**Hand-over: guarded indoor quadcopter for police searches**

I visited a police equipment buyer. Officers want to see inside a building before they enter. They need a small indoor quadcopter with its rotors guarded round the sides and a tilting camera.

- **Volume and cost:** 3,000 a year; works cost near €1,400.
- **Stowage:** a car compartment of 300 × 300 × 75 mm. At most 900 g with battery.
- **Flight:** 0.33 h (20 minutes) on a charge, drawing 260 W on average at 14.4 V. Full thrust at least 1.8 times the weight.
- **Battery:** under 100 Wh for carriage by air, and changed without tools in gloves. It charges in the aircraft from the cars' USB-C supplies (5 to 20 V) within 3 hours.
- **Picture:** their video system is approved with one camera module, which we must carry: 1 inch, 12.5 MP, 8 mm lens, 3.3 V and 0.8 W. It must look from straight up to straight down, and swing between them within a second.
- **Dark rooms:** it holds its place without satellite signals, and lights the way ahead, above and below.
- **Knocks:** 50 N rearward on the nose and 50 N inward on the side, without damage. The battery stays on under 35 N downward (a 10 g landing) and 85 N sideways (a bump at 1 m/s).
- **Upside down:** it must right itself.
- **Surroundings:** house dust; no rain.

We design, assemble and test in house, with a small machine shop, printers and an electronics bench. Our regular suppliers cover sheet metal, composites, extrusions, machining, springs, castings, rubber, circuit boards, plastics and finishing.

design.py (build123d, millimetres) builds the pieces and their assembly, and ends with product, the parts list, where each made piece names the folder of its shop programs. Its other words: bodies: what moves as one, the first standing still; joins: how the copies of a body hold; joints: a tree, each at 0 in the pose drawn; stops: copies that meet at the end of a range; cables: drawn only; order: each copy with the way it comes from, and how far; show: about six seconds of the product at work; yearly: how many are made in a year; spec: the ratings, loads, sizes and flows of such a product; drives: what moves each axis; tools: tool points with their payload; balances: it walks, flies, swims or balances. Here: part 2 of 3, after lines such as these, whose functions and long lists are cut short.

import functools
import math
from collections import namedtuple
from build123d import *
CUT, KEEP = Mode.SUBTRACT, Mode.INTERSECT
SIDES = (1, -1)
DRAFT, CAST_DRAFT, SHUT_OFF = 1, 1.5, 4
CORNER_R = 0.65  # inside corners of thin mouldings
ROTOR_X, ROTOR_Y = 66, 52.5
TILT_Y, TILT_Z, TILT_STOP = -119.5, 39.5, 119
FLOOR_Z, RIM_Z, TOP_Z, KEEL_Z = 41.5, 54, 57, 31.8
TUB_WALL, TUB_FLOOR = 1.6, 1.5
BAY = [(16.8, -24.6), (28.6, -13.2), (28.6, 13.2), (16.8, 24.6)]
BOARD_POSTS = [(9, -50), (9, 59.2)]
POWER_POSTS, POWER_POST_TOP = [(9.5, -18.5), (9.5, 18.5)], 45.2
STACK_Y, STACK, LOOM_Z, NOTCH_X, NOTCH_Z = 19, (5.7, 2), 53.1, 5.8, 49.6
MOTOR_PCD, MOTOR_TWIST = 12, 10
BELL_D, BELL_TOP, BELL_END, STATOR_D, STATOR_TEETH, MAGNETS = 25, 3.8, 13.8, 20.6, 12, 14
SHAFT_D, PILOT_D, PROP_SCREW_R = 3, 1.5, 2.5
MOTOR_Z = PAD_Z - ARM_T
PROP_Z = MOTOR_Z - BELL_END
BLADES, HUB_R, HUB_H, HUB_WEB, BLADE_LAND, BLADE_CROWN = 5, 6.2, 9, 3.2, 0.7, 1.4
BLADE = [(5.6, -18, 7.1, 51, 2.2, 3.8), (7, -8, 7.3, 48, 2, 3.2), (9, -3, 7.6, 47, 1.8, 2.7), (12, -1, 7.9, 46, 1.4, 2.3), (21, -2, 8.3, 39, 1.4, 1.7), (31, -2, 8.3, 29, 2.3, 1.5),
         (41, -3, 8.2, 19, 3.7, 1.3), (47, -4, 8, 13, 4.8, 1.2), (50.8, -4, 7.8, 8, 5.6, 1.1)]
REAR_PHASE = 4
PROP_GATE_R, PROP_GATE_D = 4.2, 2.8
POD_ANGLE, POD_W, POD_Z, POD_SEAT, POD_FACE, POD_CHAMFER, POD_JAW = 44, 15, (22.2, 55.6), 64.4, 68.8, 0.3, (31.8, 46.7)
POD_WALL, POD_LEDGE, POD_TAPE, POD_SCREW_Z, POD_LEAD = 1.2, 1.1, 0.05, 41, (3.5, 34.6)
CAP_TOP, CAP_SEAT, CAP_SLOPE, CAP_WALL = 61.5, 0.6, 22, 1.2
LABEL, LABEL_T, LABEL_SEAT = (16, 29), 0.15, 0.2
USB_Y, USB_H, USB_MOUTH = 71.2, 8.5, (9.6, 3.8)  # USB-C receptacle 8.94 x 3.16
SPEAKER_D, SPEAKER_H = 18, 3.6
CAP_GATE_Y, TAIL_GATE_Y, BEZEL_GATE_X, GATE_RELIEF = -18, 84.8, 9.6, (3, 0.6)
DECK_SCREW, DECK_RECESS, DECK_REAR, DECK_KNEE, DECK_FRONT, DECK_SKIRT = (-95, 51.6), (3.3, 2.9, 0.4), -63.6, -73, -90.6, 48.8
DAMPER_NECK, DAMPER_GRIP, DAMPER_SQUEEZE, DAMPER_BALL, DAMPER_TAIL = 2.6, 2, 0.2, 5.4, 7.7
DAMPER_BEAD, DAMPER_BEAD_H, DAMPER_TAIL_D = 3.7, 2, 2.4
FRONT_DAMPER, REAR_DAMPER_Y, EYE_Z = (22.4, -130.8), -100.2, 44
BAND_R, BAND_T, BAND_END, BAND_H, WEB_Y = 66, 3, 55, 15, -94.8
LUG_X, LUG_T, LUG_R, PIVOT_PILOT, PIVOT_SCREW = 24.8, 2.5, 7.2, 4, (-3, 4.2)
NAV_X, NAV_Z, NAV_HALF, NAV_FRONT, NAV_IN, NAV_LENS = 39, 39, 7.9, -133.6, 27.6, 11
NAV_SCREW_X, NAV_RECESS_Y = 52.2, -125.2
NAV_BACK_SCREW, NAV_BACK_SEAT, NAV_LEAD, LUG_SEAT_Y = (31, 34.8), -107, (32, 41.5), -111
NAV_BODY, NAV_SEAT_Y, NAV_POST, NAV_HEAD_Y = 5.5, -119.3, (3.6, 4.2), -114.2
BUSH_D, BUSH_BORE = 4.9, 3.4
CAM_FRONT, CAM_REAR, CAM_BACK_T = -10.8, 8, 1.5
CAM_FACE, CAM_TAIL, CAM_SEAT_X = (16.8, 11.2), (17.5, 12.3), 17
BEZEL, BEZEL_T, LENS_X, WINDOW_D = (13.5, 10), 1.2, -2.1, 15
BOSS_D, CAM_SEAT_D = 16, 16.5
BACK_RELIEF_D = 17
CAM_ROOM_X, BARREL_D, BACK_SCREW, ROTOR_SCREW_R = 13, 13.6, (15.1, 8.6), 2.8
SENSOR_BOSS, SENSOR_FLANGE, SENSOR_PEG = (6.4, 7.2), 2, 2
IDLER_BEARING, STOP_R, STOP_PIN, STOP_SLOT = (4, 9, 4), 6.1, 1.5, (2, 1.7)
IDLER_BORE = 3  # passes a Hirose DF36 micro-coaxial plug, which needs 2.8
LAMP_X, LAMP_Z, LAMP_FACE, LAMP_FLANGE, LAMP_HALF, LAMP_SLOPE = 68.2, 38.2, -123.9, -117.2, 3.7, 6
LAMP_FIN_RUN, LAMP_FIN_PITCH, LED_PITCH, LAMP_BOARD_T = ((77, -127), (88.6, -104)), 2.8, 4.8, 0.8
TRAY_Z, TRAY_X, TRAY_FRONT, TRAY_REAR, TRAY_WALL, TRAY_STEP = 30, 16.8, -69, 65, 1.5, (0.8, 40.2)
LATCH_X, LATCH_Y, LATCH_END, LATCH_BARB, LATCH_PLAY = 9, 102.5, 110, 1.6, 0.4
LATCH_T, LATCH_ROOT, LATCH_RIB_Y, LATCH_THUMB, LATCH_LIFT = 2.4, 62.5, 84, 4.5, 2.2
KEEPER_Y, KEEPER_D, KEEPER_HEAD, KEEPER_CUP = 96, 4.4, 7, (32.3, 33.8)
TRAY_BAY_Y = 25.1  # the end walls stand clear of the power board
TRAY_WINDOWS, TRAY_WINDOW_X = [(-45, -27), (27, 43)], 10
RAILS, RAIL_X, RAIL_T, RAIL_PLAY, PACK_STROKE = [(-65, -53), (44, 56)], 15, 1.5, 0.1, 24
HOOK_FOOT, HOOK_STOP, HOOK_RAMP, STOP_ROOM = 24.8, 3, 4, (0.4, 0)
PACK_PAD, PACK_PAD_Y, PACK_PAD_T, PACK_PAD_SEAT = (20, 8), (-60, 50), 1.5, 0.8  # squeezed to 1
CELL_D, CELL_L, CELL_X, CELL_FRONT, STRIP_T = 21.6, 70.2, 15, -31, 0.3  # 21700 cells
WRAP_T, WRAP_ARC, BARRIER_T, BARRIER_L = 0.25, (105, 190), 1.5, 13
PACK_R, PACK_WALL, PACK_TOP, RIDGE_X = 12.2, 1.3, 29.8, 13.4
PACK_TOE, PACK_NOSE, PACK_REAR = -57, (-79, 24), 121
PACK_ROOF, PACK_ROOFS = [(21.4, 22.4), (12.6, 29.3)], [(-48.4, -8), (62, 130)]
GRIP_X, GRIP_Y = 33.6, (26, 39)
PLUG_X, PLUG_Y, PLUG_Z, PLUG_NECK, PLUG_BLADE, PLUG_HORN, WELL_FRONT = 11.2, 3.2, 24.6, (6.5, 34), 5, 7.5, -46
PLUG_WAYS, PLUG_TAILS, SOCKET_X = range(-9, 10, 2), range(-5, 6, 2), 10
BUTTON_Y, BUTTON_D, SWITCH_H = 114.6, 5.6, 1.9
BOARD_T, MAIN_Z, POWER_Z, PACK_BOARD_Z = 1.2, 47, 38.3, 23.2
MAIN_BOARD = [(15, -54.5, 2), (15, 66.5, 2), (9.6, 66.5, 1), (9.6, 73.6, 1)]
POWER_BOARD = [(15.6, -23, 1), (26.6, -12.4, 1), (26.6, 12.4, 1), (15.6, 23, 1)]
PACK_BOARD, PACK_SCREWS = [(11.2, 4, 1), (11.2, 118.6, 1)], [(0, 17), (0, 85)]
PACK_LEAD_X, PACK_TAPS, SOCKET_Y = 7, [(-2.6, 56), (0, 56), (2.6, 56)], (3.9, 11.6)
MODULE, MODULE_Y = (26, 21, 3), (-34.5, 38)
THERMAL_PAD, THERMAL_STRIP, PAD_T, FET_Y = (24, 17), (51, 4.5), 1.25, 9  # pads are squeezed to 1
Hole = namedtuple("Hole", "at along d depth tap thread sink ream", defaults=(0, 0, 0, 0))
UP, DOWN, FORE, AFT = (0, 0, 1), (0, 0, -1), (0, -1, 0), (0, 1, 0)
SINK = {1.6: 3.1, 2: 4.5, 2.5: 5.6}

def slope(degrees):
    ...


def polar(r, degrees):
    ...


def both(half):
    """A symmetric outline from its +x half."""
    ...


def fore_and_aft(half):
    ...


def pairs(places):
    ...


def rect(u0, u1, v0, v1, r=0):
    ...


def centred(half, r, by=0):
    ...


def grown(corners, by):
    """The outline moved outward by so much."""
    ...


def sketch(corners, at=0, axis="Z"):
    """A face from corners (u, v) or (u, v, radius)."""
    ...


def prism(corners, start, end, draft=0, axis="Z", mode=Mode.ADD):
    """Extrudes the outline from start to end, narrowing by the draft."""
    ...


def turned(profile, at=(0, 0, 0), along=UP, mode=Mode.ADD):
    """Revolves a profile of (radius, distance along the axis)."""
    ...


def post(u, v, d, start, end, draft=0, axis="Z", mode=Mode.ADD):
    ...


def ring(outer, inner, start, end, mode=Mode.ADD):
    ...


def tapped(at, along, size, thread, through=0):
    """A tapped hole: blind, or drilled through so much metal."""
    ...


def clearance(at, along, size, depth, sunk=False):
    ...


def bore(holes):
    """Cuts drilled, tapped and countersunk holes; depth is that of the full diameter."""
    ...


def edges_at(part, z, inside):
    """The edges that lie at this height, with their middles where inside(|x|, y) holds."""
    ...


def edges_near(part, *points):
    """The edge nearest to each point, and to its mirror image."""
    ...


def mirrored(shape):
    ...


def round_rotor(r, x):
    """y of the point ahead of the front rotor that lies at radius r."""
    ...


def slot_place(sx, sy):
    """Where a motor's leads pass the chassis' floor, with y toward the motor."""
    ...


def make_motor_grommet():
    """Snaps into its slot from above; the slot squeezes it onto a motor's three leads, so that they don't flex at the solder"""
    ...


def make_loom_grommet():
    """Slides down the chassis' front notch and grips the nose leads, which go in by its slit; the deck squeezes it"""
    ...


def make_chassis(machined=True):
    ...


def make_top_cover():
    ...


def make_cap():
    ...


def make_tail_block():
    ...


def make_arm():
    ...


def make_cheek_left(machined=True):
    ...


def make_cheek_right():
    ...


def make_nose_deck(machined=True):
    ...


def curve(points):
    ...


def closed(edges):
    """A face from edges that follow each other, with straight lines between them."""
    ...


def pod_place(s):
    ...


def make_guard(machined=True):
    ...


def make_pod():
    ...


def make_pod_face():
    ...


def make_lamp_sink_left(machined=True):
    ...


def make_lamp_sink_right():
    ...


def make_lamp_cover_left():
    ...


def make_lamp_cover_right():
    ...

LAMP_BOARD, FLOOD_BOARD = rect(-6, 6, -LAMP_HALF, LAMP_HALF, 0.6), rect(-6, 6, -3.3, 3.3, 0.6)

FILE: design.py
def board(edge, thickness, screws=()):
    with BuildPart() as pcb:
        prism(edge, 0, thickness)
        for x, y in screws:
            post(x, y, 2.2, 0, thickness, mode=CUT)
    return pcb.part


def make_lamp_board():
    return board(LAMP_BOARD, LAMP_BOARD_T)


def make_flood_board():
    return board(FLOOD_BOARD, LAMP_BOARD_T)


def make_emitter():
    """Cree XP size: 3.5 square, 2 over the dome."""
    with BuildPart() as led:
        prism(rect(-1.75, 1.75, -1.75, 1.75), 0, 0.6)
        turned([(0, 0.6), (1.45, 0.6), (1.45, 2, 1.3), (0, 2)])
    return led.part


def lamp_boards(s):
    """Places of the forward, upper and lower boards of one floodlight, turned so that the upper and the lower emitter lie in series."""
    run = (LAMP_FLANGE - LAMP_FACE) / 2
    high = LAMP_HALF + run * slope(LAMP_SLOPE)
    return (Pos(s * LAMP_X, LAMP_FACE, LAMP_Z) * Rot(90, 0, 90 - 90 * s), Pos(s * LAMP_X, LAMP_FACE + run, LAMP_Z + high) * Rot(LAMP_SLOPE, 0, 180),
            Pos(s * LAMP_X, LAMP_FACE + run, LAMP_Z - high) * Rot(180 - LAMP_SLOPE, 0, 0))


# ---------------------------------------------------------------- cameras

def make_damper():
    """z = 0 is the middle of the ball. The lower bead is pulled through its eye by the tail, the upper one by the sprue, which is then clipped off"""
    neck, ball, bead = DAMPER_NECK / 2, DAMPER_BALL / 2, DAMPER_BEAD / 2
    end = ball + DAMPER_GRIP - DAMPER_SQUEEZE
    half = [(1.7, ball - 1.1), (2.2, ball - 0.7), (2.2, ball), (neck, ball), (neck, end), (bead, end), (bead, end + 0.4), (DAMPER_TAIL_D / 2, end + DAMPER_BEAD_H)]
    with BuildPart() as damper:
        turned([(0, end + DAMPER_BEAD_H), *half[::-1], (2.9, 0, 1.2), *((r, -z) for r, z in half), (1.1, -end - DAMPER_TAIL, 0.5), (0, -end - DAMPER_TAIL)])
    return damper.part


PIVOT_SCREWS = [(PIVOT_SCREW[0], s * PIVOT_SCREW[1]) for s in SIDES]
BRIDGE_TAB_Z = RIM_Z - DAMPER_GRIP - DAMPER_BALL
NAV_POSTS = pairs([(NAV_X, NAV_Z + s * NAV_POST[0]) for s in SIDES])
BRIDGE_HOLES = [
    *(clearance((x, NAV_HEAD_Y, z), FORE, 1.6, 6) for x, z in NAV_POSTS),
    Hole((0, REAR_DAMPER_Y, BRIDGE_TAB_Z), DOWN, DAMPER_NECK, 3),
    *(clearance((s * (LUG_X + LUG_T), TILT_Y + y, TILT_Z + z), (-s, 0, 0), 1.6, 3.5, True) for s in SIDES for y, z in PIVOT_SCREWS),
    *(tapped((s * NAV_SCREW_X, round_rotor(BAND_R + BAND_T, NAV_SCREW_X), NAV_Z), AFT, 1.6, 4.2) for s in SIDES),
    *(clearance((s * NAV_BACK_SCREW[0], NAV_BACK_SEAT, NAV_BACK_SCREW[1]), FORE, 1.6, 6.5) for s in SIDES)]


def behind_band(out):
    """All that lies behind the bridge's rear face, moved forward by out."""
    with BuildPart() as behind:
        prism(rect(-70, 70, WEB_Y - out, -40), 10, 70)
        for s in SIDES:
            post(s * ROTOR_X, -ROTOR_Y, 2 * (BAND_R + out), 10, 70)
    return behind.part


def head_recesses():
    """Cored seats for the heads of the navigation cameras' screws"""
    return [post(x, z, 3.8, NAV_HEAD_Y + 4, NAV_HEAD_Y, 2, "Y", Mode.PRIVATE) for x, z in NAV_POSTS]


def make_stereo_bridge(machined=True):
    with BuildPart() as bridge:
        add(behind_band(BAND_T))
        for s in SIDES:
            with BuildPart(mode=Mode.PRIVATE) as lug:
                prism([(-104, TILT_Z - LUG_R - 0.4), (-104, TILT_Z + LUG_R + 0.4), (TILT_Y - LUG_R, TILT_Z + LUG_R - 0.1, LUG_R - 0.2), (TILT_Y - LUG_R, TILT_Z - LUG_R + 0.1, LUG_R - 0.2)], s * 20, s * 30, axis="X")
                prism([(s * (LUG_X - 0.8), -104), (s * (LUG_X + LUG_T + 0.3), -104), (s * (LUG_X + LUG_T - 0.1), -128), (s * (LUG_X - 0.3), -128)], 20, 60, mode=KEEP)
                if machined:
                    prism(rect(0, s * LUG_X, -130, LUG_SEAT_Y), 20, 60, mode=CUT)
                half = PIVOT_PILOT / 2 + 0.1
                prism([(TILT_Y + half, TILT_Z - half, half - 0.05), (TILT_Y + half, TILT_Z + half, half - 0.05), (-130, TILT_Z + half + 0.25), (-130, TILT_Z - half - 0.25)], s * 20, s * 30, axis="X", mode=CUT)
            add(lug.part)
        prism([(-90, TILT_Z - BAND_H / 2 - 0.4), (-90, TILT_Z + BAND_H / 2 + 0.2), (-130, TILT_Z + BAND_H / 2 - 0.4), (-130, TILT_Z - BAND_H / 2 + 0.2)], -BAND_END, BAND_END, axis="X", mode=KEEP)
        prism(both([(6, WEB_Y - 1), (3, REAR_DAMPER_Y - 3, 3)]), BRIDGE_TAB_Z, BRIDGE_TAB_Z - DAMPER_GRIP)
        # Each navigation camera sits on two posts and a step, against a fence; these are milled in one set-up
        for x, z in NAV_POSTS:
            post(x, z, NAV_POST[1] + 0.3, NAV_HEAD_Y, NAV_SEAT_Y - 0.3, CAST_DRAFT, "Y")
        for s in SIDES:
            fence = NAV_X + NAV_BODY
            prism(rect(s * (fence - 1.8), s * (fence + 1.9), NAV_Z - 4, NAV_Z + 4, 0.6), NAV_SEAT_Y + 2.6, NAV_SEAT_Y - 1.5, CAST_DRAFT, "Y")
            if machined:
                prism(rect(s * (NAV_X - NAV_BODY), s * fence, 20, 60), NAV_SEAT_Y, NAV_FRONT, axis="Y", mode=CUT)
        add([behind_band(0), *head_recesses()], mode=CUT)
        for s in SIDES:
            post(s * NAV_BACK_SCREW[0], NAV_BACK_SCREW[1], 4.4, NAV_BACK_SEAT - 3.2, NAV_BACK_SEAT, 3, "Y")
            post(s * NAV_LEAD[0], NAV_LEAD[1], BUSH_D + 0.3, -116, -104, 2, "Y", CUT)
        if machined:
            bore(BRIDGE_HOLES)
    return bridge.part


BUSH_SLANT = math.asin((ROTOR_X - NAV_LEAD[0]) / (BAND_R + BAND_T / 2))
BUSH_GRIP = BAND_T / 2 / math.cos(BUSH_SLANT)


def make_lead_bush():
    """Slit, so that it goes round the leads once their plugs are through the bridge; bead and flange lie on its slanted faces"""
    cos, sin = math.cos(BUSH_SLANT), math.sin(BUSH_SLANT)
    with BuildPart() as bush:
        for d, start, end in ((BUSH_D + 0.6, -BUSH_GRIP - 0.7, -BUSH_GRIP), (BUSH_D, -BUSH_GRIP, BUSH_GRIP), (BUSH_D + 1, BUSH_GRIP, BUSH_GRIP + 0.8)):
            with BuildSketch(Plane((0, start, 0), x_dir=(cos, -sin, 0), z_dir=(sin, cos, 0))):
                Ellipse(d / 2 / cos, d / 2)
            extrude(amount=end - start, dir=AFT)
        post(0, 0, BUSH_BORE, -6, 6, axis="Y", mode=CUT)
        prism(rect(0, BUSH_D, -0.25, 0.25), -6, 6, axis="Y", mode=CUT)
    return bush.part


NAV_TAB_Z = EYE_Z - DAMPER_BALL
NAV_HOLES = [Hole((*FRONT_DAMPER, NAV_TAB_Z), DOWN, DAMPER_NECK, 3), clearance((NAV_SCREW_X, NAV_RECESS_Y, NAV_Z), AFT, 1.6, 8)]


def nav_room():
    return prism(rect(NAV_IN + 1.4, 48.6, NAV_Z - 6.3, NAV_Z + 6.3, 1.2), -105, NAV_FRONT + 1.6, 0.6, "Y", Mode.PRIVATE)


def nav_notch():
    """The way of the lead from the pivot"""
    return prism([(-105, TILT_Z - 1.9), (-105, TILT_Z + 3.6), (TILT_Y - 2, TILT_Z + 1.7, 1.4), (TILT_Y - 2, TILT_Z - 1.7, 1.4)], NAV_IN - 1, NAV_IN + 2, axis="X", mode=Mode.PRIVATE)


@functools.cache
def make_nav_housing_left(machined=True):
    top, bottom, (dx, dy) = NAV_Z + NAV_HALF, NAV_Z - NAV_HALF, FRONT_DAMPER
    with BuildPart() as housing:
        prism([(NAV_IN + 0.3, -105), (NAV_IN, NAV_FRONT), (50, NAV_FRONT, 6), (BAND_END + 0.6, -127, 5), (BAND_END + 1, -105)], 20, 60)
        prism([(-105, bottom), (-105, top), (NAV_FRONT - 1, top - 0.3), (NAV_FRONT - 1, bottom + 0.3)], 20, 60, axis="X", mode=KEEP)
        outer = [e for e in housing.edges() if e.center().X > NAV_IN + 1 and e.center().Y < -106]
        fillet([e for e in outer if e.center().Z > top - 1], 2.4)
        fillet([e for e in housing.edges() if e.center().X > NAV_IN + 1 and e.center().Y < -106 and e.center().Z < bottom + 1], 1)
        add(nav_room(), mode=CUT)
        x, z = NAV_BACK_SCREW
        prism([(NAV_IN + 0.7, bottom + 0.8), (x + 2.2, bottom + 0.8), (x + 2.2, z + 2.2, 2.1), (NAV_IN + 0.7, z + 2.2)], NAV_FRONT + 1, -108, 0.6, "Y")
        post(*NAV_BACK_SCREW, 1.3, -108, -118, axis="Y", mode=CUT)
        # Damper tab with its gusset
        prism(rect(dx - 2.8, NAV_IN + 1, NAV_TAB_Z - DAMPER_GRIP, NAV_TAB_Z), NAV_FRONT, dy + 2.7, 0.7, "Y")
        prism([(dx - 2.8, NAV_TAB_Z - 1), (NAV_IN + 1.2, NAV_TAB_Z - 1), (NAV_IN + 1.2, bottom + 0.4), (dx + 3.2, bottom + 0.4), (dx - 2.8, NAV_TAB_Z - 2.6)], NAV_FRONT, NAV_FRONT + 0.9, axis="Y")
        # Opening that clears the lens, screw recess and lens guard
        post(NAV_X, NAV_Z, NAV_LENS + 0.4, NAV_FRONT - 1, NAV_FRONT + 3, axis="Y", mode=CUT)
        turned(rect(6.3, 6.8, -1, 0.3), (NAV_X, NAV_FRONT, NAV_Z), AFT, CUT)
        prism(rect(49.8, 60, NAV_Z - 4.2, NAV_Z + 4.2, 1), NAV_FRONT - 1, NAV_RECESS_Y, 2, "Y", CUT)
        prism([(46.2, NAV_FRONT + 0.5), (48.6, NAV_FRONT - 2.6, 0.4), (49.6, NAV_FRONT - 2.6, 0.4), (49.6, NAV_FRONT + 1.5)], NAV_Z - 0.6, NAV_Z + 0.6)
        add(nav_notch(), mode=CUT)
        add(behind_band(BAND_T), mode=CUT)
        if machined:
            bore(NAV_HOLES)
    return housing.part


def make_nav_housing_right():
    return mirrored(make_nav_housing_left())


NAV_LENGTH = NAV_SEAT_Y - NAV_FRONT


def make_nav_camera():
    """y = 0 is the front of the barrel."""
    with BuildPart() as camera:
        turned([(0, 2.2), (4.9, 2.2), (4.9, 0), (NAV_LENS / 2, 0), (NAV_LENS / 2, 9), (0, 9)], along=AFT)
        prism(centred((NAV_BODY, NAV_BODY), 1), 9, NAV_LENGTH, axis="Y")
        for s in SIDES:
            post(0, s * NAV_POST[0], 1.6, NAV_LENGTH, NAV_LENGTH - 3.6, axis="Y", mode=CUT)
    return camera.part


def make_nav_lens():
    with BuildPart() as lens:
        revolve(closed([Edge.make_three_point_arc((0, -0.4), (2.6, 0), (4.9, 1.2)), Edge.make_line((4.9, 2.2), (0, 2.2))]), Axis.Y)
    return lens.part


BACK_SCREWS = pairs([(BACK_SCREW[0], s * BACK_SCREW[1]) for s in SIDES])
SENSOR_SCREWS, SENSOR_PEGS = ([(LENS_X + s * SENSOR_BOSS[0], s * way * SENSOR_BOSS[1]) for s in SIDES] for way in SIDES)
CAMERA_HOLES = [
    *(tapped((x, 0, z), FORE, 1.6, 4.6) for x, z in SENSOR_SCREWS),
    *(Hole((x, 0, z), FORE, SENSOR_PEG - 0.1, 3.5, ream=SENSOR_PEG + 0.02) for x, z in SENSOR_PEGS),
    Hole((-CAM_SEAT_X, 0, 0), (1, 0, 0), IDLER_BEARING[1] - 0.3, 6, ream=IDLER_BEARING[1] + 0.02),
    Hole((-CAM_SEAT_X, STOP_R, 0), (1, 0, 0), STOP_PIN, 5),
    *(clearance((CAM_SEAT_X, 0, s * ROTOR_SCREW_R), (-1, 0, 0), 1.6, 5) for s in SIDES),
    *(tapped((x, CAM_REAR, z), FORE, 1.6, 4.1) for x, z in BACK_SCREWS)]


def camera_room():
    return prism(centred((CAM_ROOM_X + 0.25, CAM_TAIL[1] - 1.5), 1.5), CAM_REAR, CAM_FRONT + BEZEL_T + 1.4, 2, "Y", Mode.PRIVATE)


def make_camera_body(machined=True):
    with BuildPart() as body:
        loft([sketch(centred(CAM_FACE, 3), CAM_FRONT, "Y"), sketch(centred(CAM_TAIL, 3), CAM_REAR, "Y")], ruled=True)
        chamfer(body.faces().sort_by(Axis.Y)[0].edges(), 0.4)
        add(camera_room(), mode=CUT)
        # Four bosses carry the camera module and take its heat: two for its screws, two for its pegs
        for x, z in SENSOR_SCREWS + SENSOR_PEGS:
            inner, outer = (math.copysign(abs(z) + step, z) for step in (-2.1, 3.7))
            prism([(x - 2.1, inner, 2), (x + 2.1, inner, 2), (x + 2.1, outer), (x - 2.1, outer)], CAM_FRONT + 2, 0, CAST_DRAFT, "Y")
        prism(centred(BEZEL, 1.6, 0.15), CAM_FRONT, CAM_FRONT + BEZEL_T, axis="Y", mode=CUT)
        post(LENS_X, 0, BARREL_D + 0.2, CAM_FRONT, 0, axis="Y", mode=CUT)
        # Cored hole behind the bezel's gate mark
        post(BEZEL_GATE_X, 0, GATE_RELIEF[0], CAM_FRONT + BEZEL_T, CAM_FRONT + 3, 5, "Y", CUT)
        if machined:
            for s in SIDES:
                post(0, 0, CAM_SEAT_D, s * CAM_SEAT_X, s * LUG_X, axis="X", mode=CUT)
            bore(CAMERA_HOLES)
    return body.part


def back_reliefs():
    """Keep the camera's back clear of the idler hub and the tilt motor"""
    return [post(0, 0, BACK_RELIEF_D, s * CAM_SEAT_X, s * LUG_X, axis="X", mode=Mode.PRIVATE) for s in SIDES]


def make_camera_back():
    with BuildPart() as back:
        prism(centred(CAM_TAIL, 3), CAM_REAR, CAM_REAR + CAM_BACK_T, 8, "Y")
        prism(centred((CAM_ROOM_X, CAM_TAIL[1] - 1.75), 1.5), CAM_REAR, CAM_REAR - 1, 3, "Y")
        prism(centred((CAM_ROOM_X - 1.2, CAM_TAIL[1] - 2.95), 0.6), CAM_REAR - 1, CAM_REAR, 3, "Y", CUT)
        add(back_reliefs(), mode=CUT)
        bore(clearance((x, CAM_REAR + CAM_BACK_T, z), FORE, 1.6, 2, True) for x, z in BACK_SCREWS)
    return back.part


def make_bezel():
    with BuildPart() as bezel:
        prism(centred(BEZEL, 1.5), CAM_FRONT, CAM_FRONT + BEZEL_T, axis="Y")
        post(LENS_X, 0, WINDOW_D + 0.2, CAM_FRONT, 0, axis="Y", mode=CUT)
    return bezel.part


def make_window():
    with BuildPart() as window:
        post(LENS_X, 0, WINDOW_D, CAM_FRONT, CAM_FRONT + BEZEL_T, axis="Y")
    return window.part


def make_main_camera():
    front = CAM_FRONT + BEZEL_T + 0.2
    with BuildPart() as camera:
        turned([(0, front + 0.5), (3, front + 1.2), (4, front + 1.2), (5.8, front), (BARREL_D / 2, front), (BARREL_D / 2, 0), (0, 0)], (LENS_X, 0, 0), AFT)
        prism(rect(LENS_X - 8.5, LENS_X + 8.5, -9, 9, 1), 0, 6.4, axis="Y")
        for x, z in SENSOR_SCREWS:
            post(x, z, 4.6, SENSOR_FLANGE, 7, axis="Y", mode=CUT)
            post(x, z, 1.8, 0, SENSOR_FLANGE, axis="Y", mode=CUT)
        for x, z in SENSOR_PEGS:
            turned([(0, 0), (SENSOR_PEG / 2 - 0.01, 0), (SENSOR_PEG / 2 - 0.01, 1.7), (SENSOR_PEG / 2 - 0.3, 2), (0, 2)], (x, 0, z), FORE)
    return camera.part


# The idler hub and the tilt motor stand on their own z, from the bridge's lug toward the camera.
HUB_L = LUG_X - CAM_SEAT_X - 0.3
STOP_SWEEP = TILT_STOP - math.degrees((STOP_SLOT[0] - STOP_PIN) / 2 / STOP_R)
HUB_HOLES = [tapped((x, y, 0), UP, 1.6, 3.1) for x, y in PIVOT_SCREWS]
SPIGOT_D = IDLER_BEARING[0] - 0.01
HUB_PROFILE = [(PIVOT_PILOT / 2 - 0.3, -2), (PIVOT_PILOT / 2, -1.7), (PIVOT_PILOT / 2, 0), (BOSS_D / 2 - 0.3, 0), (BOSS_D / 2, 0.3), (BOSS_D / 2, HUB_L), (2.7, HUB_L),
               (2.7, HUB_L + 0.3), (SPIGOT_D / 2, HUB_L + 0.3), (SPIGOT_D / 2, HUB_L + 4), (SPIGOT_D / 2 - 0.3, HUB_L + 4.3)]


def make_idler_hub():
    with BuildPart() as hub:
        turned([(IDLER_BORE / 2, -2), *HUB_PROFILE, (IDLER_BORE / 2, HUB_L + 4.3)])
        with BuildSketch(Plane.XY.offset(HUB_L)):
            SlotArc(Edge.make_three_point_arc(polar(STOP_R, -STOP_SWEEP), (STOP_R, 0), polar(STOP_R, STOP_SWEEP)), STOP_SLOT[0])
        extrude(amount=-STOP_SLOT[1], mode=CUT)
        bore(HUB_HOLES)
    return hub.part


def make_tilt_stator():
    with BuildPart() as stator:
        turned([(1.2, -2), (PIVOT_PILOT / 2, -2), (PIVOT_PILOT / 2, 0), (BOSS_D / 2, 0), (BOSS_D / 2, 2.2), (6.6, 2.2), (6.6, 4.8), (1.2, 4.8)])
        for x, y in PIVOT_SCREWS:
            post(x, y, 1.6, 0, 3.4, mode=CUT)
    return stator.part


def make_tilt_rotor():
    end = LUG_X - CAM_SEAT_X
    with BuildPart() as rotor:
        turned([(0, 0.5), (1.18, 0.5), (1.18, 4.85), (6.85, 4.85), (6.85, 2.5), (BOSS_D / 2, 2.5), (BOSS_D / 2, end), (0, end)])
        for s in SIDES:
            post(0, s * ROTOR_SCREW_R, 1.6, end, end - 2.7, mode=CUT)
    return rotor.part


# ---------------------------------------------------------------- rotors; a motor hangs from z = 0

def make_motor_base():
    with BuildPart() as base:
        turned([(3.5, 0), (11.5, 0), (11.5, -1.6), (8, -1.6), (8, -3), (4.3, -3), (4.3, -8.8), (3.5, -8.8)])
        with PolarLocations(MOTOR_PCD / 2, 4):
            Cylinder(1, 6, mode=CUT)
        with PolarLocations(11.5, 4, 45):
            Cylinder(4.4, 6.2, mode=CUT)
    return base.part


def make_motor_stator():
    with BuildPart() as stator:
        with BuildSketch(Plane.XY.offset(-9.3)):
            Circle(STATOR_D / 2)
            Circle(STATOR_D / 2 - 0.7, mode=CUT)
            with PolarLocations(STATOR_D / 2, STATOR_TEETH, 180 / STATOR_TEETH):
                Rectangle(2, 1.2, mode=CUT)
            with PolarLocations(7.5, STATOR_TEETH):
                Rectangle(5, 1.4)
            Circle(5.4)
            Circle(4.3, mode=CUT)
        extrude(amount=4.8)
    return stator.part

def make_motor_winding():
    with BuildPart() as coil:
        prism(rect(-1.5, 1.5, -10.7, -3.1, 1.3), 6, 9.4, axis="X")
        prism(rect(-0.7, 0.7, -9.3, -4.5), 5, 10, axis="X", mode=CUT)
    with BuildPart() as winding:
        with PolarLocations(0, STATOR_TEETH):
            add(coil.part)
        ring(13, 11.4, -4.3, -3.3)
    return winding.part


def make_motor_bearing():
    with BuildPart() as bearing:
        ring(7, SHAFT_D + 0.02, 0, 3)
    return bearing.part


def make_motor_bell():
    r = BELL_D / 2
    with BuildPart() as bell:
        turned([(0, -0.1), (2.1, -0.1), (2.1, -0.75), (SHAFT_D / 2, -0.75), (SHAFT_D / 2, -8.85), (2.1, -8.85), (2.1, -9.1), (4.1, -9.1), (4.1, -12), (r - 0.7, -12), (r - 0.7, -BELL_TOP), (r, -BELL_TOP),
                (r, -BELL_END, 1), (PILOT_D / 2, -BELL_END), (PILOT_D / 2, -BELL_END - 3), (0, -BELL_END - 3)])
        with Locations((0, 0, -7)), PolarLocations(r - 1.25, MAGNETS):
            Box(1.3, 3.8, 6)
        with Locations((0, 0, -12.5)), PolarLocations(8.8, 6):
            Cylinder(1.9, 3, mode=CUT)
        for s in SIDES:
            post(s * PROP_SCREW_R, 0, 2, -BELL_END, -BELL_END + 4.3, mode=CUT)
    return bell.part


def blade_chord(r, back_angle, back_drop, front_angle, front_drop, thick):
    """The upright plane of one blade section, from its trailing edge; the chord's run and rise."""
    back, front = Vector(polar(r, back_angle)), Vector(polar(r, front_angle))
    way = (front - back).normalized()
    return Plane(back - Vector(0, 0, back_drop), x_dir=way, z_dir=way.cross(Vector(UP))), (front - back).length, back_drop - front_drop


def blade_camber(run, rise, lift=lambda share: 0):
    return [(t * run, t * rise + 0.12 * run * t * (1 - t) + lift(share)) for t, share in ((0, 0), (0.25, 0.7), (0.5, 0.97), (0.75, 0.9), (1, 0))]


def blade_section(row):
    """Toward the root the edges thicken with the section and the trailing edge sweeps back, so that the blade flares into the hub."""
    (plane, run, rise), land = blade_chord(*row), max(BLADE_LAND, row[-1] - BLADE_CROWN)
    upper, lower = (blade_camber(run, rise, lambda share: s * (land + (row[-1] - land) * share) / 2) for s in SIDES)
    return plane * closed([curve(upper), curve(lower[::-1])])


@functools.cache
def make_propeller_ccw():
    """Hangs from z = 0. Motor face: 1.5 mm pilot and two M2, 5 apart."""
    with BuildPart() as blade:
        loft([blade_section(row) for row in BLADE])
    with BuildPart() as propeller:
        turned([(0, 0), (HUB_R, 0), (HUB_R, -HUB_H, 0.6), (0, -HUB_H)])
        with PolarLocations(0, BLADES):
            add(blade.part)
        post(0, 0, 9.4, -HUB_H, -HUB_WEB, DRAFT, mode=CUT)
        post(0, 0, PILOT_D + 0.05, 0, -HUB_H, mode=CUT)
        for s in SIDES:
            post(s * PROP_SCREW_R, 0, 2.1, 0, -HUB_H, mode=CUT)
            # A boss in the hollow takes the gate, away from the motor's face; the second one balances it
            post(0, s * PROP_GATE_R, PROP_GATE_D, -HUB_WEB, -HUB_H, DRAFT)
    return propeller.part


def make_propeller_cw():
    return mirrored(make_propeller_ccw())


# ---------------------------------------------------------------- tray and battery

RAIL_Z, LIP_X = PACK_TOP - RAIL_T, RIDGE_X + 0.2


def hook(s, y0, y1):
    """The block of one hook; its slanted underside centres the battery as it is lifted"""
    with BuildPart(mode=Mode.PRIVATE) as block:
        prism(rect(s * LIP_X, s * TRAY_X, y0 - HOOK_STOP, y1 + HOOK_RAMP), TRAY_Z, HOOK_FOOT, DRAFT)
        prism([(s * (LIP_X - 1), RAIL_Z), (s * (LIP_X - 1), RAIL_Z - 4), (s * (LIP_X + 3), RAIL_Z - 4)], -100, 100, axis="Y", mode=CUT)
    return block.part


def hook_window(s, y0, y1):
    """The way of one rail, open through the tray: up a ramp, onto the hook and against its stop; its open sides lean"""
    end, inner, top = y1 + HOOK_RAMP + 0.05, LIP_X - 0.1, KEEL_Z + 0.1
    lean, foot = (top - HOOK_FOOT) * slope(SHUT_OFF), RAIL_Z - (end - y1) * slope(30)
    with BuildPart(mode=Mode.PRIVATE) as window:
        prism(rect(s * (inner - 1), s * (RAIL_X + RAIL_PLAY + 0.05), y0 - 0.05, end + 1), top, HOOK_FOOT, DRAFT)
        prism([(y0 - 1, RAIL_Z), (y1, RAIL_Z), (end, foot), (end + (top - foot) * slope(SHUT_OFF), top), (y0 - 1, top)], -20, 20, axis="X", mode=KEEP)
        prism(both([(inner, HOOK_FOOT), (inner - lean, top)]), y0 - 1, end + 1, axis="Y", mode=CUT)
    return window.part


def hook_windows():
    """The rear stops, near the latch, place the battery; the front ones stand clear until a knock"""
    return [hook_window(s, y0 - room, y1) for s in SIDES for (y0, y1), room in zip(RAILS, STOP_ROOM)]


def pad_seats():
    """Recesses for the foam pads that press the battery's rails onto the hooks"""
    return [Pos(0, y) * prism(centred([size / 2 for size in PACK_PAD], 1, 0.2), TRAY_Z, TRAY_Z + PACK_PAD_SEAT, 3, mode=Mode.PRIVATE) for y in PACK_PAD_Y]


def keeper_room():
    return post(0, KEEPER_Y, KEEPER_HEAD + 1.3, TRAY_Z, KEEPER_CUP[0], DRAFT, mode=Mode.PRIVATE)


def make_battery_tray():
    (bay_x, bay_y), (end_x, end_y), (step, step_z) = *BAY[2:], TRAY_STEP
    walls = both(fore_and_aft([(bay_x + (end_x - bay_x) * (TRAY_BAY_Y - bay_y) / (end_y - bay_y), TRAY_BAY_Y), BAY[2]]))
    with BuildPart() as tray:
        prism(both([(TRAY_X, TRAY_FRONT, 0.8), *BAY, (TRAY_X, TRAY_REAR, 2), (LATCH_X, TRAY_REAR + 3, 3), (LATCH_X, LATCH_END, 2)]), TRAY_Z, TRAY_Z + LATCH_T, DRAFT)
        prism([(LATCH_ROOT, KEEL_Z), (LATCH_ROOT + 2, KEEL_Z + 1), (-100, KEEL_Z + 1), (-100, KEEL_Z)], -40, 40, axis="X", mode=CUT)
        # Walls round the power board, stepped at the sides
        prism(walls, TRAY_Z, FLOOR_Z, DRAFT)
        prism(centred((bay_x + step, bay_y - 0.8), 0.6), TRAY_Z, step_z, DRAFT)
        prism(grown(walls, -TRAY_WALL), FLOOR_Z, KEEL_Z, DRAFT, mode=CUT)
        fillet(edges_at(tray, KEEL_Z, lambda x, y: abs(y) < TRAY_BAY_Y - 1 and x < bay_x - 1), TRAY_WALL / 2)
        fillet(edges_at(tray, KEEL_Z, lambda x, y: abs(abs(y) - TRAY_BAY_Y) < 0.2 and x < 1), TRAY_WALL / 2)
        # The window that steadies the plug's foot
        prism(rect(-PLUG_X - 0.1, PLUG_X + 0.1, -PLUG_Y - 0.1, PLUG_Y + PLUG_HORN + 0.3, 0.1), TRAY_Z, KEEL_Z, mode=CUT)
        for y0, y1 in TRAY_WINDOWS:
            prism(rect(-TRAY_WINDOW_X, TRAY_WINDOW_X, y0, y1, 3), KEEL_Z, TRAY_Z, DRAFT, mode=CUT)
        add([hook(s, *rail) for s in SIDES for rail in RAILS])
        add(hook_windows() + pad_seats(), mode=CUT)
        # Barb of the sprung latch, which lets go at about 7 N, and the ridge that a thumb pushes forward to lift it
        prism([(LATCH_Y, TRAY_Z), (LATCH_Y, TRAY_Z - LATCH_BARB), (LATCH_Y + 1, TRAY_Z - LATCH_BARB), (LATCH_Y + 4, TRAY_Z)], -4, 4, axis="X")
        prism(rect(0.4 - LATCH_X, LATCH_X - 0.4, LATCH_END - 3, LATCH_END - 1), KEEL_Z, KEEL_Z + LATCH_THUMB, 2)
        # Ribs on its free end, and the cup round its keeper
        for s in SIDES:
            prism(rect(s * (LATCH_X - 2.2), s * (LATCH_X - 0.6), LATCH_RIB_Y, LATCH_END - 2), KEEL_Z, KEEPER_CUP[1], 2)
        post(0, KEEPER_Y, KEEPER_HEAD + 4.3, KEEL_Z, KEEPER_CUP[1], DRAFT)
        fillet(edges_at(tray, TRAY_Z + LATCH_T, lambda x, y: x < LATCH_X - 1 and LATCH_RIB_Y + 1 < y < LATCH_END - 2), 0.5)
        add(keeper_room(), mode=CUT)
        post(0, KEEPER_Y, KEEPER_D + 0.9, TRAY_Z, KEEPER_CUP[1], mode=CUT)
        bore(clearance((x, y, TRAY_Z), UP, 2, 3, True) for x, y in pairs(BOARD_POSTS))
    return tray.part


CELL_Y = [CELL_FRONT + k * (CELL_L + 2 * STRIP_T) for k in range(3)]
NOSE_SLOPE = PACK_NOSE[1] / (PACK_TOE - PACK_NOSE[0])
WELL_Z = PLUG_Z - 0.3


def nose_y(z, wall):
    return PACK_TOE - z / NOSE_SLOPE + wall * math.hypot(1, 1 / NOSE_SLOPE)


def plug_well(wall):
    """The well in which the plug slides, grown by a wall; its open end leans"""
    top, floor, mouth = PACK_TOP + 1, WELL_Z - wall, SOCKET_Y[0] - 0.1
    with BuildPart(mode=Mode.PRIVATE) as well:
        prism(rect(-PLUG_X - 0.6 - wall, PLUG_X + 0.6 + wall, WELL_FRONT - wall, mouth + 5), top, floor, 2)
        fillet(well.edges().filter_by(lambda edge: edge.center().Z < PACK_TOP and edge.center().Y < mouth), CORNER_R + wall)
        prism([(mouth, top), (mouth - 10 * slope(SHUT_OFF), top - 10), (mouth + 6, top - 10), (mouth + 6, top)], -20, 20, axis="X", mode=CUT)
    return well.part


@functools.cache
def pack_body(wall):
    """The battery's outside, or its room behind walls of that thickness."""
    x, r, rear = CELL_X + PACK_R - wall, PACK_R - wall, PACK_REAR - wall
    crest = [(RIDGE_X - wall - 0.1, PACK_TOP - wall, CORNER_R)] if wall else [(RIDGE_X - 0.1, PACK_TOP - 0.9), (RIDGE_X - 1, PACK_TOP)]
    with BuildPart() as body:
        prism(both([(x - 0.4, wall, r - 1.2), (x + 0.05, PACK_R), (x - 0.4, 2 * PACK_R - wall, r - 1.2), (RIDGE_X - wall, 2 * PACK_R - wall, CORNER_R + wall), *crest]), -90, 130, axis="Y")
        # Pitched shoulders, where no hook passes
        for y0, y1 in PACK_ROOFS:
            loft([sketch(rect(0.6 * wall - half, half - 0.6 * wall, y0 + wall + lean, y1 - wall - lean), z - 0.8 * wall) for (half, z), lean in zip(PACK_ROOF, (0, 0.3))], ruled=True)
        prism([(nose_y(-1, wall), -1), (rear - 0.5, -1), (rear, PACK_R), (rear - 0.7, PACK_TOP + 1), (PACK_NOSE[0] + wall + 1, PACK_TOP + 1), (nose_y(PACK_NOSE[1], wall), PACK_NOSE[1])], -40, 40, axis="X", mode=KEEP)
        if wall:
            # Rounded corner round the inside of the nose
            fillet(body.faces().sort_by_distance((0, nose_y(PACK_R, wall), PACK_R))[0].edges(), CORNER_R)
        prism(grown(both([(10, -83), (CELL_X + PACK_R + 3, -65), (CELL_X + PACK_R + 3, 130)]), -wall), -1, PACK_TOP + 2, 3, mode=KEEP)
        add(plug_well(wall), mode=CUT)
        if wall:
            # The room's corners are rounded under the roof and beside the well
            fillet(edges_near(body, (0, PACK_NOSE[0], PACK_TOP), (PLUG_X + wall, 0, WELL_Z - wall / 2), (PACK_ROOF[0][0] - 5, PACK_ROOFS[1][0], PACK_TOP - 4)), CORNER_R)
            fillet(edges_near(body, (RIDGE_X, WELL_FRONT / 2, PACK_TOP - 2)), 0.4)
    return body.part


def tail_corner(shell, z):
    """The inside corner round a shell's rear wall, which is rounded"""
    wall = shell.faces().sort_by_distance((0, PACK_REAR - PACK_WALL - 1, z))[0]
    return wall.edges().filter_by(lambda edge: abs((edge @ 0.5).Z - PACK_R) > 0.01)


def under_seam(mode, lift=0):
    """All that lies under the seam of the battery's shells, which climbs the nose."""
    inner = PACK_WALL + 0.2
    return prism([(nose_y(40, inner), 40 + lift), (nose_y(PACK_R, inner), PACK_R + lift), (160, PACK_R + lift), (160, -30), (-130, -30), (-130, 40 + lift)], -70, 70, axis="X", mode=mode)


def make_battery_base():
    with BuildPart() as feet:
        for y0, y1 in ((PACK_TOE - 14, PACK_TOE + 9), (58, 69)):
            prism(both([(21.4, 0), (CELL_X + PACK_R - 0.5, 8), (CELL_X + PACK_R - 1.2, 9)]), y0, y1, axis="Y")
        prism([(nose_y(-1, 0), -1), (100, -1), (100, 12), (nose_y(12, 0), 12)], -40, 40, axis="X", mode=KEEP)
    with BuildPart() as base:
        add(pack_body(0))
        add(feet.part)
        add(pack_body(PACK_WALL), mode=CUT)
        under_seam(KEEP)
        fillet(tail_corner(base, PACK_R / 2), CORNER_R)
        # Ribs between the cells
        for s in SIDES:
            prism(rect(s * 2.7, s * 4.1, CELL_FRONT + 3, CELL_FRONT + 2 * CELL_L - 3), PACK_WALL, 8, 0.6)
        # Barriers between the bare tabs; the rear one also props the board under its button
        for y, top in ((CELL_Y[1], PACK_R + 5), (CELL_Y[2], PACK_BOARD_Z)):
            prism(rect(-BARRIER_T / 2, BARRIER_T / 2, y - BARRIER_L / 2, y + BARRIER_L / 2), PACK_WALL, top, 0.6)
        fillet(edges_at(base, PACK_WALL, lambda x, y: x < 5 and CELL_FRONT < y < CELL_Y[2] + BARRIER_L / 2 + 0.1), CORNER_R)
    return base.part


def latch_notch():
    return prism(rect(-4.5, 4.5, LATCH_Y - LATCH_PLAY, LATCH_Y + 4.5), PACK_TOP, TRAY_Z - LATCH_BARB - 0.3, mode=Mode.PRIVATE)


def make_battery_lid():
    with BuildPart() as lid:
        add(pack_body(0))
        for s in SIDES:
            for y0, y1 in RAILS:
                # Rail with a chamfered nose
                nose, full = (sketch(rect(s * (RIDGE_X - 1.2), s * (RAIL_X - by), RAIL_Z + by, PACK_TOP), y0 + 1.5 - 3 * by, "Y") for by in (0.5, 0))
                loft([nose, full], ruled=True)
                extrude(full, y1 - y0 - 1.5, dir=AFT)
            # Finger grips
            prism(rect(s * 25, s * GRIP_X, *GRIP_Y, 1.2), PACK_R, PACK_R + 2.8)
        add(pack_body(PACK_WALL), mode=CUT)
        under_seam(CUT)
        fillet(tail_corner(lid, 1.5 * PACK_R), CORNER_R)
        for x, y in PACK_SCREWS:
            post(x, y, 4.4, PACK_TOP - PACK_WALL, PACK_BOARD_Z + BOARD_T, DRAFT)
            post(x, y, 1.3, PACK_BOARD_Z, PACK_TOP - 1, mode=CUT)
            # Ledges that keep the board from rocking
            for s in SIDES:
                prism(rect(s * (PACK_BOARD[0][0] - 0.8), s * (RIDGE_X - 0.6), y - 0.7, y + 0.7), PACK_TOP - PACK_WALL + 0.1, PACK_BOARD_Z + BOARD_T, DRAFT)
        post(0, BUTTON_Y, BUTTON_D + 0.4, PACK_TOP, PACK_TOP - PACK_WALL, mode=CUT)
        # Ramp that runs under the front pad
        prism([(PACK_NOSE[0] - 1, PACK_TOP - 1.2), (PACK_NOSE[0] + 4, PACK_TOP + 0.1), (PACK_NOSE[0] - 1, PACK_TOP + 0.1)], -20, 20, axis="X", mode=CUT)
        # Catch for the latch
        prism(rect(-6.2, 6.2, LATCH_Y - 2.2, LATCH_Y + 6.2), PACK_TOP - PACK_WALL, TRAY_Z - LATCH_BARB - 0.3 - PACK_WALL, 5)
        add(latch_notch(), mode=CUT)
    return lid.part


def make_power_button():
    """Clear, shut in between the lid and the pack's switch, over the status light; z = 0 is the lid's underside"""
    r, tip, top = BUTTON_D / 2, PACK_BOARD_Z + BOARD_T + SWITCH_H + PACK_WALL - PACK_TOP, PACK_WALL + 0.4
    with BuildPart() as button:
        turned([(0, tip), (1, tip), (1.2, -0.6), (r + 1.1, -0.6), (r + 1.1, 0), (r, 0), (r - 0.1, top, 0.5), (0, top)])
    return button.part


def make_pack_pad():
    return block(*PACK_PAD, PACK_PAD_T, 1)


def make_cell_wrap():
    """Covers the side of a cell that faces the board and the other row"""
    start, end = WRAP_ARC
    with BuildPart() as wrap:
        revolve(Rot(0, -start, 0) * sketch(rect(CELL_D / 2, CELL_D / 2 + WRAP_T, 1 - CELL_L / 2, CELL_L / 2 - 1)), Axis((0, 0, 0), FORE), end - start)
    return wrap.part


def make_cell():
    with BuildPart() as cell:
        turned([(0, 0), (CELL_D / 2, 0, 0.6), (CELL_D / 2, CELL_L - 0.4, 0.6), (4.5, CELL_L - 0.4), (4.5, CELL_L), (0, CELL_L)])
    return cell.part


# Each cell end gets its own tab while it lies open; where two cells meet, the tips of the tabs' tongues are then joined between the rows. All are pulsed laser welds.
CELL_TAB, CELL_LINK = rect(-4, 13, -4, 4, 1), rect(-CELL_X - 4, CELL_X + 4, -4, 4, 1)


def make_cell_tab():
    return board(CELL_TAB, STRIP_T)


def make_cell_link():
    return board(CELL_LINK, STRIP_T)


# ---------------------------------------------------------------- electronics

def make_main_board():
    return board(both(MAIN_BOARD), BOARD_T, pairs(BOARD_POSTS))


def make_power_board():
    return board(both(POWER_BOARD), BOARD_T, pairs(POWER_POSTS))


def make_pack_board():
    return board(both(PACK_BOARD), BOARD_T, PACK_SCREWS)


def block(width, length, height, r=0.5):
    with BuildPart() as part:
        prism(centred((width / 2, length / 2), r), 0, height)
    return part.part


def make_thermal_pad():
    return block(*THERMAL_PAD, PAD_T, 1)


def make_thermal_strip():
    return block(*THERMAL_STRIP, PAD_T, 1)


def make_usb_socket():
    """Upright USB-C receptacle: shell 8.94 x 3.16, mouth 8.34 x 2.56, tongue 6.69 x 0.7."""
    with BuildPart() as socket:
        prism(centred((4.47, 1.58), 1.5), 0, USB_H)
        prism(centred((4.17, 1.28), 1.2), USB_H, USB_H - 6.2, mode=CUT)
        prism(centred((3.345, 0.35), 0.1), USB_H - 6.2, USB_H - 1.75)
    return socket.part


def make_battery_plug():
    """Ten blades at 2 mm pitch, four for each pole, between two horns that find the socket first."""
    (neck, shoulder), bevel, tip = PLUG_NECK, 1.6, PLUG_Y + PLUG_HORN
    with BuildPart() as plug:
        prism(both([(PLUG_X - bevel, PLUG_Z), (PLUG_X, PLUG_Z + bevel), (PLUG_X, shoulder), (neck, shoulder), (neck, POWER_Z)]), -PLUG_Y, PLUG_Y, axis="Y")
        for x in PLUG_WAYS:
            prism(rect(x - 0.3, x + 0.3, PLUG_Y, PLUG_Y + PLUG_BLADE), PLUG_Z + 0.6, PLUG_Z + 3)
        for s in SIDES:
            inner = s * (SOCKET_X + 0.2)
            prism([(inner, PLUG_Y), (s * PLUG_X, PLUG_Y), (s * PLUG_X, tip), (s * (PLUG_X - 0.4), tip), (inner, tip - 1.5)], PLUG_Z + bevel, PLUG_Z + 3.4)
    return plug.part


def make_battery_socket():
    """In each slot two sprung leaves grip the blade and follow it 0.25 to either side."""
    mouth, back = SOCKET_Y[0], SOCKET_Y[1] - 1
    leaf = [(0.7, back), (0.55, back), (0.3, mouth + 2), (0.5, mouth + 0.8), (0.65, mouth + 0.8), (0.45, mouth + 2)]
    with BuildPart() as socket:
        prism(rect(-SOCKET_X, SOCKET_X, *SOCKET_Y), PACK_BOARD_Z + BOARD_T, PACK_TOP - PACK_WALL - 0.1)
        for x in PLUG_WAYS:
            prism(rect(x - 0.75, x + 0.75, mouth, back), PLUG_Z + 0.2, PLUG_Z + 3.4, mode=CUT)
            for s in SIDES:
                prism([(x + s * u, y) for u, y in leaf], PLUG_Z + 0.8, PLUG_Z + 2.8)
    return socket.part


def keyed(half, by):
    """A connector's section, with two corners cut off as its key."""
    x, y = half[0] + by, half[1] + by
    return [(0.7 - x, -y), (x, -y, 0.4), (x, y, 0.4), (0.7 - x, y), (-x, y - 0.7), (-x, 0.7 - y)]


def keyed_socket(half, corner, foot, mouth, depth):
    with BuildPart() as socket:
        prism(centred(half, corner), foot, mouth)
        prism(keyed(half, -0.55), mouth, mouth - depth, mode=CUT)
    return socket.part


def keyed_plug(half, corner, top, mouth, depth):
    """Its tapered nose enters the socket to 0.2 short of the floor."""
    with BuildPart() as plug:
        prism(centred(half, corner), top, mouth + 0.2)
        prism(keyed(half, -0.6), mouth + 0.2, mouth - depth + 0.8)
        prism(keyed(half, -0.6), mouth - depth + 0.8, mouth - depth + 0.2, 25)
    return plug.part


def make_stack_socket():
    return keyed_socket(STACK, 0.5, POWER_Z + BOARD_T, MAIN_Z - 2, 3.6)


def make_stack_plug():
    return keyed_plug(STACK, 0.5, MAIN_Z, MAIN_Z - 2, 3.6)


def make_power_switch():
    with BuildPart() as switch:
        prism(centred((2.1, 1.4), 0.2), 0, SWITCH_H - 0.5)
        post(0, 0, 2, SWITCH_H - 0.5, SWITCH_H)
    return switch.part


def make_speaker():
    with BuildPart() as speaker:
        r = SPEAKER_D / 2
        turned([(0, -1.2), (5, -1.2), (5, 0), (r, 0), (r, SPEAKER_H - 1.2), (r - 1, SPEAKER_H - 1.2), (4, 1.2), (0, 1.8)])
    return speaker.part


def disc(d, height, bore_d=0):
    with BuildPart() as part:
        ring(d, bore_d, min(height, 0), max(height, 0))
    return part.part


# ---------------------------------------------------------------- standard parts

def screw(d, length, head):
    """The origin is the face that bears on the work, or the top of a countersunk head."""
    r, top = d / 2, {"sunk": 0, "cap": d, "pan": 0.8 * d, "washer": 0.7 * d}[head]
    crown = {"sunk": [(SINK[d] / 2 - 0.01, 0), (r, r + 0.01 - SINK[d] / 2)], "cap": [(0.95 * d - 0.04, top, 0.15), (0.95 * d - 0.04, 0), (r, 0)], "pan": [(d, top, 0.45 * d), (d, 0), (r, 0)],
             "washer": [(0.9 * d, top, 0.3 * d), (0.9 * d, 0.5), (KEEPER_HEAD / 2, 0.5), (KEEPER_HEAD / 2, 0), (r, 0)]}[head]
    with BuildPart() as part:
        turned([(0, top), *crown, (r, 0.2 - length), (r - 0.2, -length), (0, -length)])
        prism([polar(0.37 * d, 60 * k) for k in range(6)], top, top - 0.4 * d, mode=CUT)
    return part.part


def seated(at, along):
    """The place of a screw that is driven along this way."""
    return Plane(at, z_dir=-Vector(along)).location


ROTORS = {"front left": (1, -1), "front right": (-1, -1), "rear left": (1, 1), "rear right": (-1, 1)}
TILT = Pos(0, TILT_Y, TILT_Z)


def arm_place(s):
    return Rot(0, 0, 90 - 90 * s)


def motor_place(sx, sy, z=MOTOR_Z):
    return Pos(sx * ROTOR_X, sy * ROTOR_Y, z) * Rot(0, 0, -sx * sy * MOTOR_TWIST)


def rotor_place(sx, sy, z=PROP_Z):
    return Pos(sx * ROTOR_X, sy * ROTOR_Y, z) * Rot(0, 0, sx * REAR_PHASE * (sy > 0))


def cell_places():
    return [Plane((s * CELL_X, y + CELL_L * (s < 0), PACK_R), z_dir=(0, s, 0)).location for s in SIDES for y in CELL_Y[:2]]


def pivot_place(s):
    """On the inner face of a lug: z toward the camera, x aft."""
    return Plane((s * LUG_X, TILT_Y, TILT_Z), x_dir=AFT, z_dir=(-s, 0, 0)).location


if __name__ == "__main__":
    arm, damper, pod, pod_face, emitter, cell, cell_tab = make_arm(), make_damper(), make_pod(), make_pod_face(), make_emitter(), make_cell(), make_cell_tab()
    motor_base, stator, winding, motor_bearing, bell = make_motor_base(), make_motor_stator(), make_motor_winding(), make_motor_bearing(), make_motor_bell()
    ccw, cw, lamp_board, flood_board, thermal_pad = make_propeller_ccw(), make_propeller_cw(), make_lamp_board(), make_flood_board(), make_thermal_pad()
    nav_camera, nav_lens, antenna, insert, module = make_nav_camera(), make_nav_lens(), block(26, 10, 0.2), disc(3, -4, 2), block(*MODULE)
    sunk_2x6, sunk_2x8, sunk_25x6, sunk_25x12, sunk_16x5 = screw(2, 6, "sunk"), screw(2, 8, "sunk"), screw(2.5, 6, "sunk"), screw(2.5, 12, "sunk"), screw(1.6, 5, "sunk")
    pan_2x4, pan_2x5, pan_2x6, cap_2x6, cap_16x6, cap_16x8 = screw(2, 4, "pan"), screw(2, 5, "pan"), screw(2, 6, "pan"), screw(2, 6, "cap"), screw(1.6, 6, "cap"), screw(1.6, 8, "cap")
    sunk_2x7, pan_16x5, pan_16x10, pan_25x8 = screw(2, 7, "sunk"), screw(1.6, 5, "pan"), screw(1.6, 10, "pan"), screw(2.5, 8, "pan")
    thermal_strip, lead_bush, cell_ring, cell_wrap = make_thermal_strip(), make_lead_bush(), disc(CELL_D - 1.2, 0.3, 9.4), make_cell_wrap()
    motor_grommet, pack_pad = make_motor_grommet(), make_pack_pad()
    bearing_at = pivot_place(-1) * Pos(0, 0, HUB_L + 0.3)
    assembly = Compound(children=[
        Location() * make_chassis(),  # Chassis-1
        Location() * make_top_cover(),  # Top cover-1
        Location() * make_cap(),  # Cap-1
        Pos(0, 0, CAP_TOP - LABEL_SEAT) * block(*LABEL, LABEL_T, 1),  # Label-1
        Location() * make_tail_block(),  # Tail block-1
        Location() * make_guard(),  # Guard-1
        *[arm_place(s) * arm for s in SIDES],  # Arm
        Location() * make_cheek_left(),  # Cheek left-1
        Location() * make_cheek_right(),  # Cheek right-1
        Location() * make_nose_deck(),  # Nose deck-1
        *[pod_place(s) * pod for s in SIDES],  # Pod
        *[pod_place(s) * pod_face for s in SIDES],  # Pod face
        *[pod_place(s) * Pos(POD_FACE - POD_WALL, 0, sum(POD_Z) / 2) * Rot(0, -90, 0) * antenna for s in SIDES],  # Antenna
        Location() * make_lamp_sink_left(),  # Lamp sink left-1
        Location() * make_lamp_sink_right(),  # Lamp sink right-1
        Location() * make_lamp_cover_left(),  # Lamp cover left-1
        Location() * make_lamp_cover_right(),  # Lamp cover right-1
        *[lamp_boards(s)[0] * lamp_board for s in SIDES],  # Lamp board
        *[place * flood_board for s in SIDES for place in lamp_boards(s)[1:]],  # Flood board
        *[lamp_boards(s)[k] * Pos(x, 0, LAMP_BOARD_T) * emitter for s in SIDES for k, x in ((0, -LED_PITCH / 2), (0, LED_PITCH / 2), (1, 0), (2, 0))],  # Emitter
        *[Pos(x, y, EYE_Z - DAMPER_BALL / 2) * damper for x, y in pairs([FRONT_DAMPER])],  # Damper
        Pos(0, REAR_DAMPER_Y, BRIDGE_TAB_Z + DAMPER_BALL / 2) * Rot(180, 0, 0) * damper,  # Damper-3
        Location() * make_stereo_bridge(),  # Stereo bridge-1
        *[Pos(s * NAV_LEAD[0], round_rotor(BAND_R + BAND_T / 2, NAV_LEAD[0]), NAV_LEAD[1]) * Rot(0, 90 - 90 * s, 0) * lead_bush for s in SIDES],  # Lead bush
        Location() * make_nav_housing_left(),  # Nav housing left-1
        Location() * make_nav_housing_right(),  # Nav housing right-1
        *[Pos(s * NAV_X, NAV_FRONT, NAV_Z) * nav_camera for s in SIDES],  # Nav camera
        *[Pos(s * NAV_X, NAV_FRONT, NAV_Z) * nav_lens for s in SIDES],  # Nav lens
        TILT * make_camera_body(),  # Camera body-1
        TILT * make_camera_back(),  # Camera back-1
        TILT * make_bezel(),  # Bezel-1
        TILT * make_window(),  # Window-1
        TILT * make_main_camera(),  # Main camera-1
        pivot_place(1) * make_tilt_stator(),  # Tilt stator-1
        pivot_place(1) * make_tilt_rotor(),  # Tilt rotor-1
        pivot_place(-1) * make_idler_hub(),  # Idler hub-1
        bearing_at * disc(5.6, IDLER_BEARING[2], IDLER_BEARING[0]),  # Idler inner ring-1
        bearing_at * disc(IDLER_BEARING[1], IDLER_BEARING[2], 5.7),  # Idler outer ring-1
        pivot_place(-1) * Pos(STOP_R, 0, HUB_L - 1.4) * disc(STOP_PIN, 5),  # Stop pin-1
        *[motor_place(*r) * motor_base for r in ROTORS.values()],  # Motor base
        *[motor_place(*r) * stator for r in ROTORS.values()],  # Motor stator
        *[motor_place(*r) * winding for r in ROTORS.values()],  # Motor winding
        *[motor_place(*r, MOTOR_Z - drop) * motor_bearing for r in ROTORS.values() for drop in (3.8, 8.8)],  # Motor bearing
        *[rotor_place(*r, MOTOR_Z) * bell for r in ROTORS.values()],  # Motor bell
        *[rotor_place(s, -s) * ccw for s in SIDES],  # Propeller ccw
        *[rotor_place(s, s) * cw for s in SIDES],  # Propeller cw
        Location() * make_battery_tray(),  # Battery tray-1
        *[Pos(0, y, TRAY_Z + PACK_PAD_SEAT - PACK_PAD_T) * pack_pad for y in PACK_PAD_Y],  # Pack pad
        Location() * make_battery_base(),  # Battery base-1
        Location() * make_battery_lid(),  # Battery lid-1
        Pos(0, BUTTON_Y, PACK_TOP - PACK_WALL) * make_power_button(),  # Power button-1
        *[place * cell for place in cell_places()],  # Cell
        *[Pos(s * CELL_X, y + CELL_L / 2, PACK_R) * Rot(0, 0, 90 - 90 * s) * cell_wrap for s in SIDES for y in CELL_Y[:2]],  # Cell wrap
        *[place * Pos(0, 0, CELL_L - 0.4) * cell_ring for place in cell_places()],  # Cell ring
        Pos(0, CELL_FRONT, PACK_R) * Rot(90, 0, 0) * make_cell_link(),  # Cell link-1
        *[Pos(s * CELL_X, y, PACK_R) * Rot(90, 0, 90 + 90 * s) * cell_tab for s in SIDES for y in (CELL_Y[1] - STRIP_T, CELL_Y[1], CELL_Y[2] - STRIP_T)],  # Cell tab
        Pos(0, 0, PACK_BOARD_Z) * make_pack_board(),  # Pack board-1
        Pos(0, BUTTON_Y, PACK_BOARD_Z + BOARD_T) * make_power_switch(),  # Power switch-1
        Location() * make_battery_socket(),  # Battery socket-1
        Location() * make_battery_plug(),  # Battery plug-1
        Pos(0, 0, POWER_Z) * make_power_board(),  # Power board-1
        *[slot_place(*r) * motor_grommet for r in ROTORS.values()],  # Motor grommet
        Pos(0, STACK_Y) * make_stack_socket(),  # Stack socket-1
        Pos(0, STACK_Y) * make_stack_plug(),  # Stack plug-1
        Pos(0, 0, MAIN_Z) * make_main_board(),  # Main board-1
        Pos(0, MODULE_Y[0], MAIN_Z - MODULE[2]) * module,  # Processor module-1

        Pos(0, MODULE_Y[1], MAIN_Z - MODULE[2]) * module,  # Cellular module-1
        *[Pos(0, y, FLOOR_Z + TUB_FLOOR) * thermal_pad for y in MODULE_Y],  # Thermal pad
        *[Pos(0, s * FET_Y, FLOOR_Z - PAD_T) * thermal_strip for s in SIDES],  # Thermal strip
        Location() * make_loom_grommet(),  # Loom grommet-1
        Pos(0, USB_Y, MAIN_Z + BOARD_T) * make_usb_socket(),  # USB socket-1
        Pos(0, 0, RIM_Z + 1) * make_speaker(),  # Speaker-1
        Pos(0, DECK_KNEE - 1.2, RIM_Z - 1.5) * disc(4, 1.5),  # Microphone-1
